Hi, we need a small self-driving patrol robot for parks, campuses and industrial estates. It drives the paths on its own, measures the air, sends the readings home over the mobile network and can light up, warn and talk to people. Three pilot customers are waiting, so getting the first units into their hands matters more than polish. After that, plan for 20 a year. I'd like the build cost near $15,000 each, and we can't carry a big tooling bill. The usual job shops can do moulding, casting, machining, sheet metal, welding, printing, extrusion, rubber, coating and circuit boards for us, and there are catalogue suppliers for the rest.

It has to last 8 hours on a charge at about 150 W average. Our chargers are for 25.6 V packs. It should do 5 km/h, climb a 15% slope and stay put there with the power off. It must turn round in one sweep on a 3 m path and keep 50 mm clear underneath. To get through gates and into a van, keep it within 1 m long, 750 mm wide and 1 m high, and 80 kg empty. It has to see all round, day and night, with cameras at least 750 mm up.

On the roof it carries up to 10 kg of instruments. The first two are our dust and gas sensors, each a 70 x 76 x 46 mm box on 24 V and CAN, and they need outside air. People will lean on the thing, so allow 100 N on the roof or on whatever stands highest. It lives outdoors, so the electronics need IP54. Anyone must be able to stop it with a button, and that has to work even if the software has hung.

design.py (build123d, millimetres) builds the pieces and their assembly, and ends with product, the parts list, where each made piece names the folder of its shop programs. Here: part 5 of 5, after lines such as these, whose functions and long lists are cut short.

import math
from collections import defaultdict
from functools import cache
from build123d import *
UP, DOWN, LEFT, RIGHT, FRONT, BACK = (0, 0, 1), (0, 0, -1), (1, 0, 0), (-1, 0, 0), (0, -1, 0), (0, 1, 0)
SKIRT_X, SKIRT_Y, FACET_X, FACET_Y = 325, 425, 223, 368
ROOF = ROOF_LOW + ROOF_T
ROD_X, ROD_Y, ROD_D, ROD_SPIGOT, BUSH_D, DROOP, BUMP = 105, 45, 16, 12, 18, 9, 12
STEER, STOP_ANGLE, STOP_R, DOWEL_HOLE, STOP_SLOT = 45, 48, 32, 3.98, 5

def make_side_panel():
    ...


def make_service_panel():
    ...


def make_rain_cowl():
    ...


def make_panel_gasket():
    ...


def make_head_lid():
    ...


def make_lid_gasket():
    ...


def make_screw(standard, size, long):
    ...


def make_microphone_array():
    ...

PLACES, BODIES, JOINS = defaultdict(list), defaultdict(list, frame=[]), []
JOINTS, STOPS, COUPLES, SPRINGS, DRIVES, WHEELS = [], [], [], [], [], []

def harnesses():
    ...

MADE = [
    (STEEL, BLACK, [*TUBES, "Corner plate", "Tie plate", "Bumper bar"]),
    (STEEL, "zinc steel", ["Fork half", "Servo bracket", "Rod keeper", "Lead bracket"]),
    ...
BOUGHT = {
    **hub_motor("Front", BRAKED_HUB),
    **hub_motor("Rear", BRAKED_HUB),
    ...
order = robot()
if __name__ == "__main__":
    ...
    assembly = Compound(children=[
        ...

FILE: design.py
        *[place * make_head_lid() for place in PLACES["Head lid"]],  # Head lid
        *[place * make_lid_gasket() for place in PLACES["Lid gasket"]],  # Lid gasket
        *[place * make_microphone_array() for place in PLACES["Microphone array"]],  # Microphone array
        *[place * make_screw("ISO10642", 3, 8) for place in PLACES["Countersunk screw M3x8"]],  # Countersunk screw M3x8
        *[place * make_service_panel() for place in PLACES["Service panel"]],  # Service panel
        *[place * make_panel_gasket() for place in PLACES["Panel gasket"]],  # Panel gasket
        *[place * make_rain_cowl() for place in PLACES["Rain cowl"]],  # Rain cowl
        *[place * make_screw("ISO7380", 4, 35) for place in PLACES["Button screw M4x35"]],  # Button screw M4x35
        *[place * make_side_panel() for place in PLACES["Side panel"]],  # Side panel
    ])

    def both_front(angle, other):
        return {"front left steering": angle, "front right steering": other}

    product = {
        "name": "Outdoor environmental patrol robot",
        "yearly": 20,
        "pieces": {**{name: {"folder": name.lower().replace(" ", "_"), "material": material, "finish": finish} for material, finish, names in MADE for name in names}, **BOUGHT},
        "bodies": dict(BODIES), "joins": JOINS, "joints": JOINTS, "stops": STOPS, "couples": COUPLES, "springs": SPRINGS, "drives": DRIVES,
        "rolls": {"along": FRONT, "wheels": WHEELS},
        "tools": [{"on": "Roof-1", "at": [0, 0, ROOF], "payload_kg": 10}],
        "carries": [{"on": ["Roof-1"], "newtons": 100}],
        "harnesses": harnesses(),
        "order": order,
        "show": [
            {"light": True, "seconds": 0.3},
            {"move": {"roll": 600}, "seconds": 1.6},
            {"move": both_front(STEER, 27), "seconds": 0.9},
            {"move": both_front(-27, -STEER), "seconds": 1.2},
            {"move": both_front(0, 0), "seconds": 0.7},
            {"move": {"roll": 800, "front right springing": BUMP}, "seconds": 0.6},
            {"move": {"roll": 1200, "front right springing": 0}, "seconds": 1.2}],
        "spec": {"grams": 80000, "volts": 25.6, "watts": 150, "ip": 54, "run_hours": 8, "size": [2 * SKIRT_Y, 2 * SKIRT_X, 900]}}
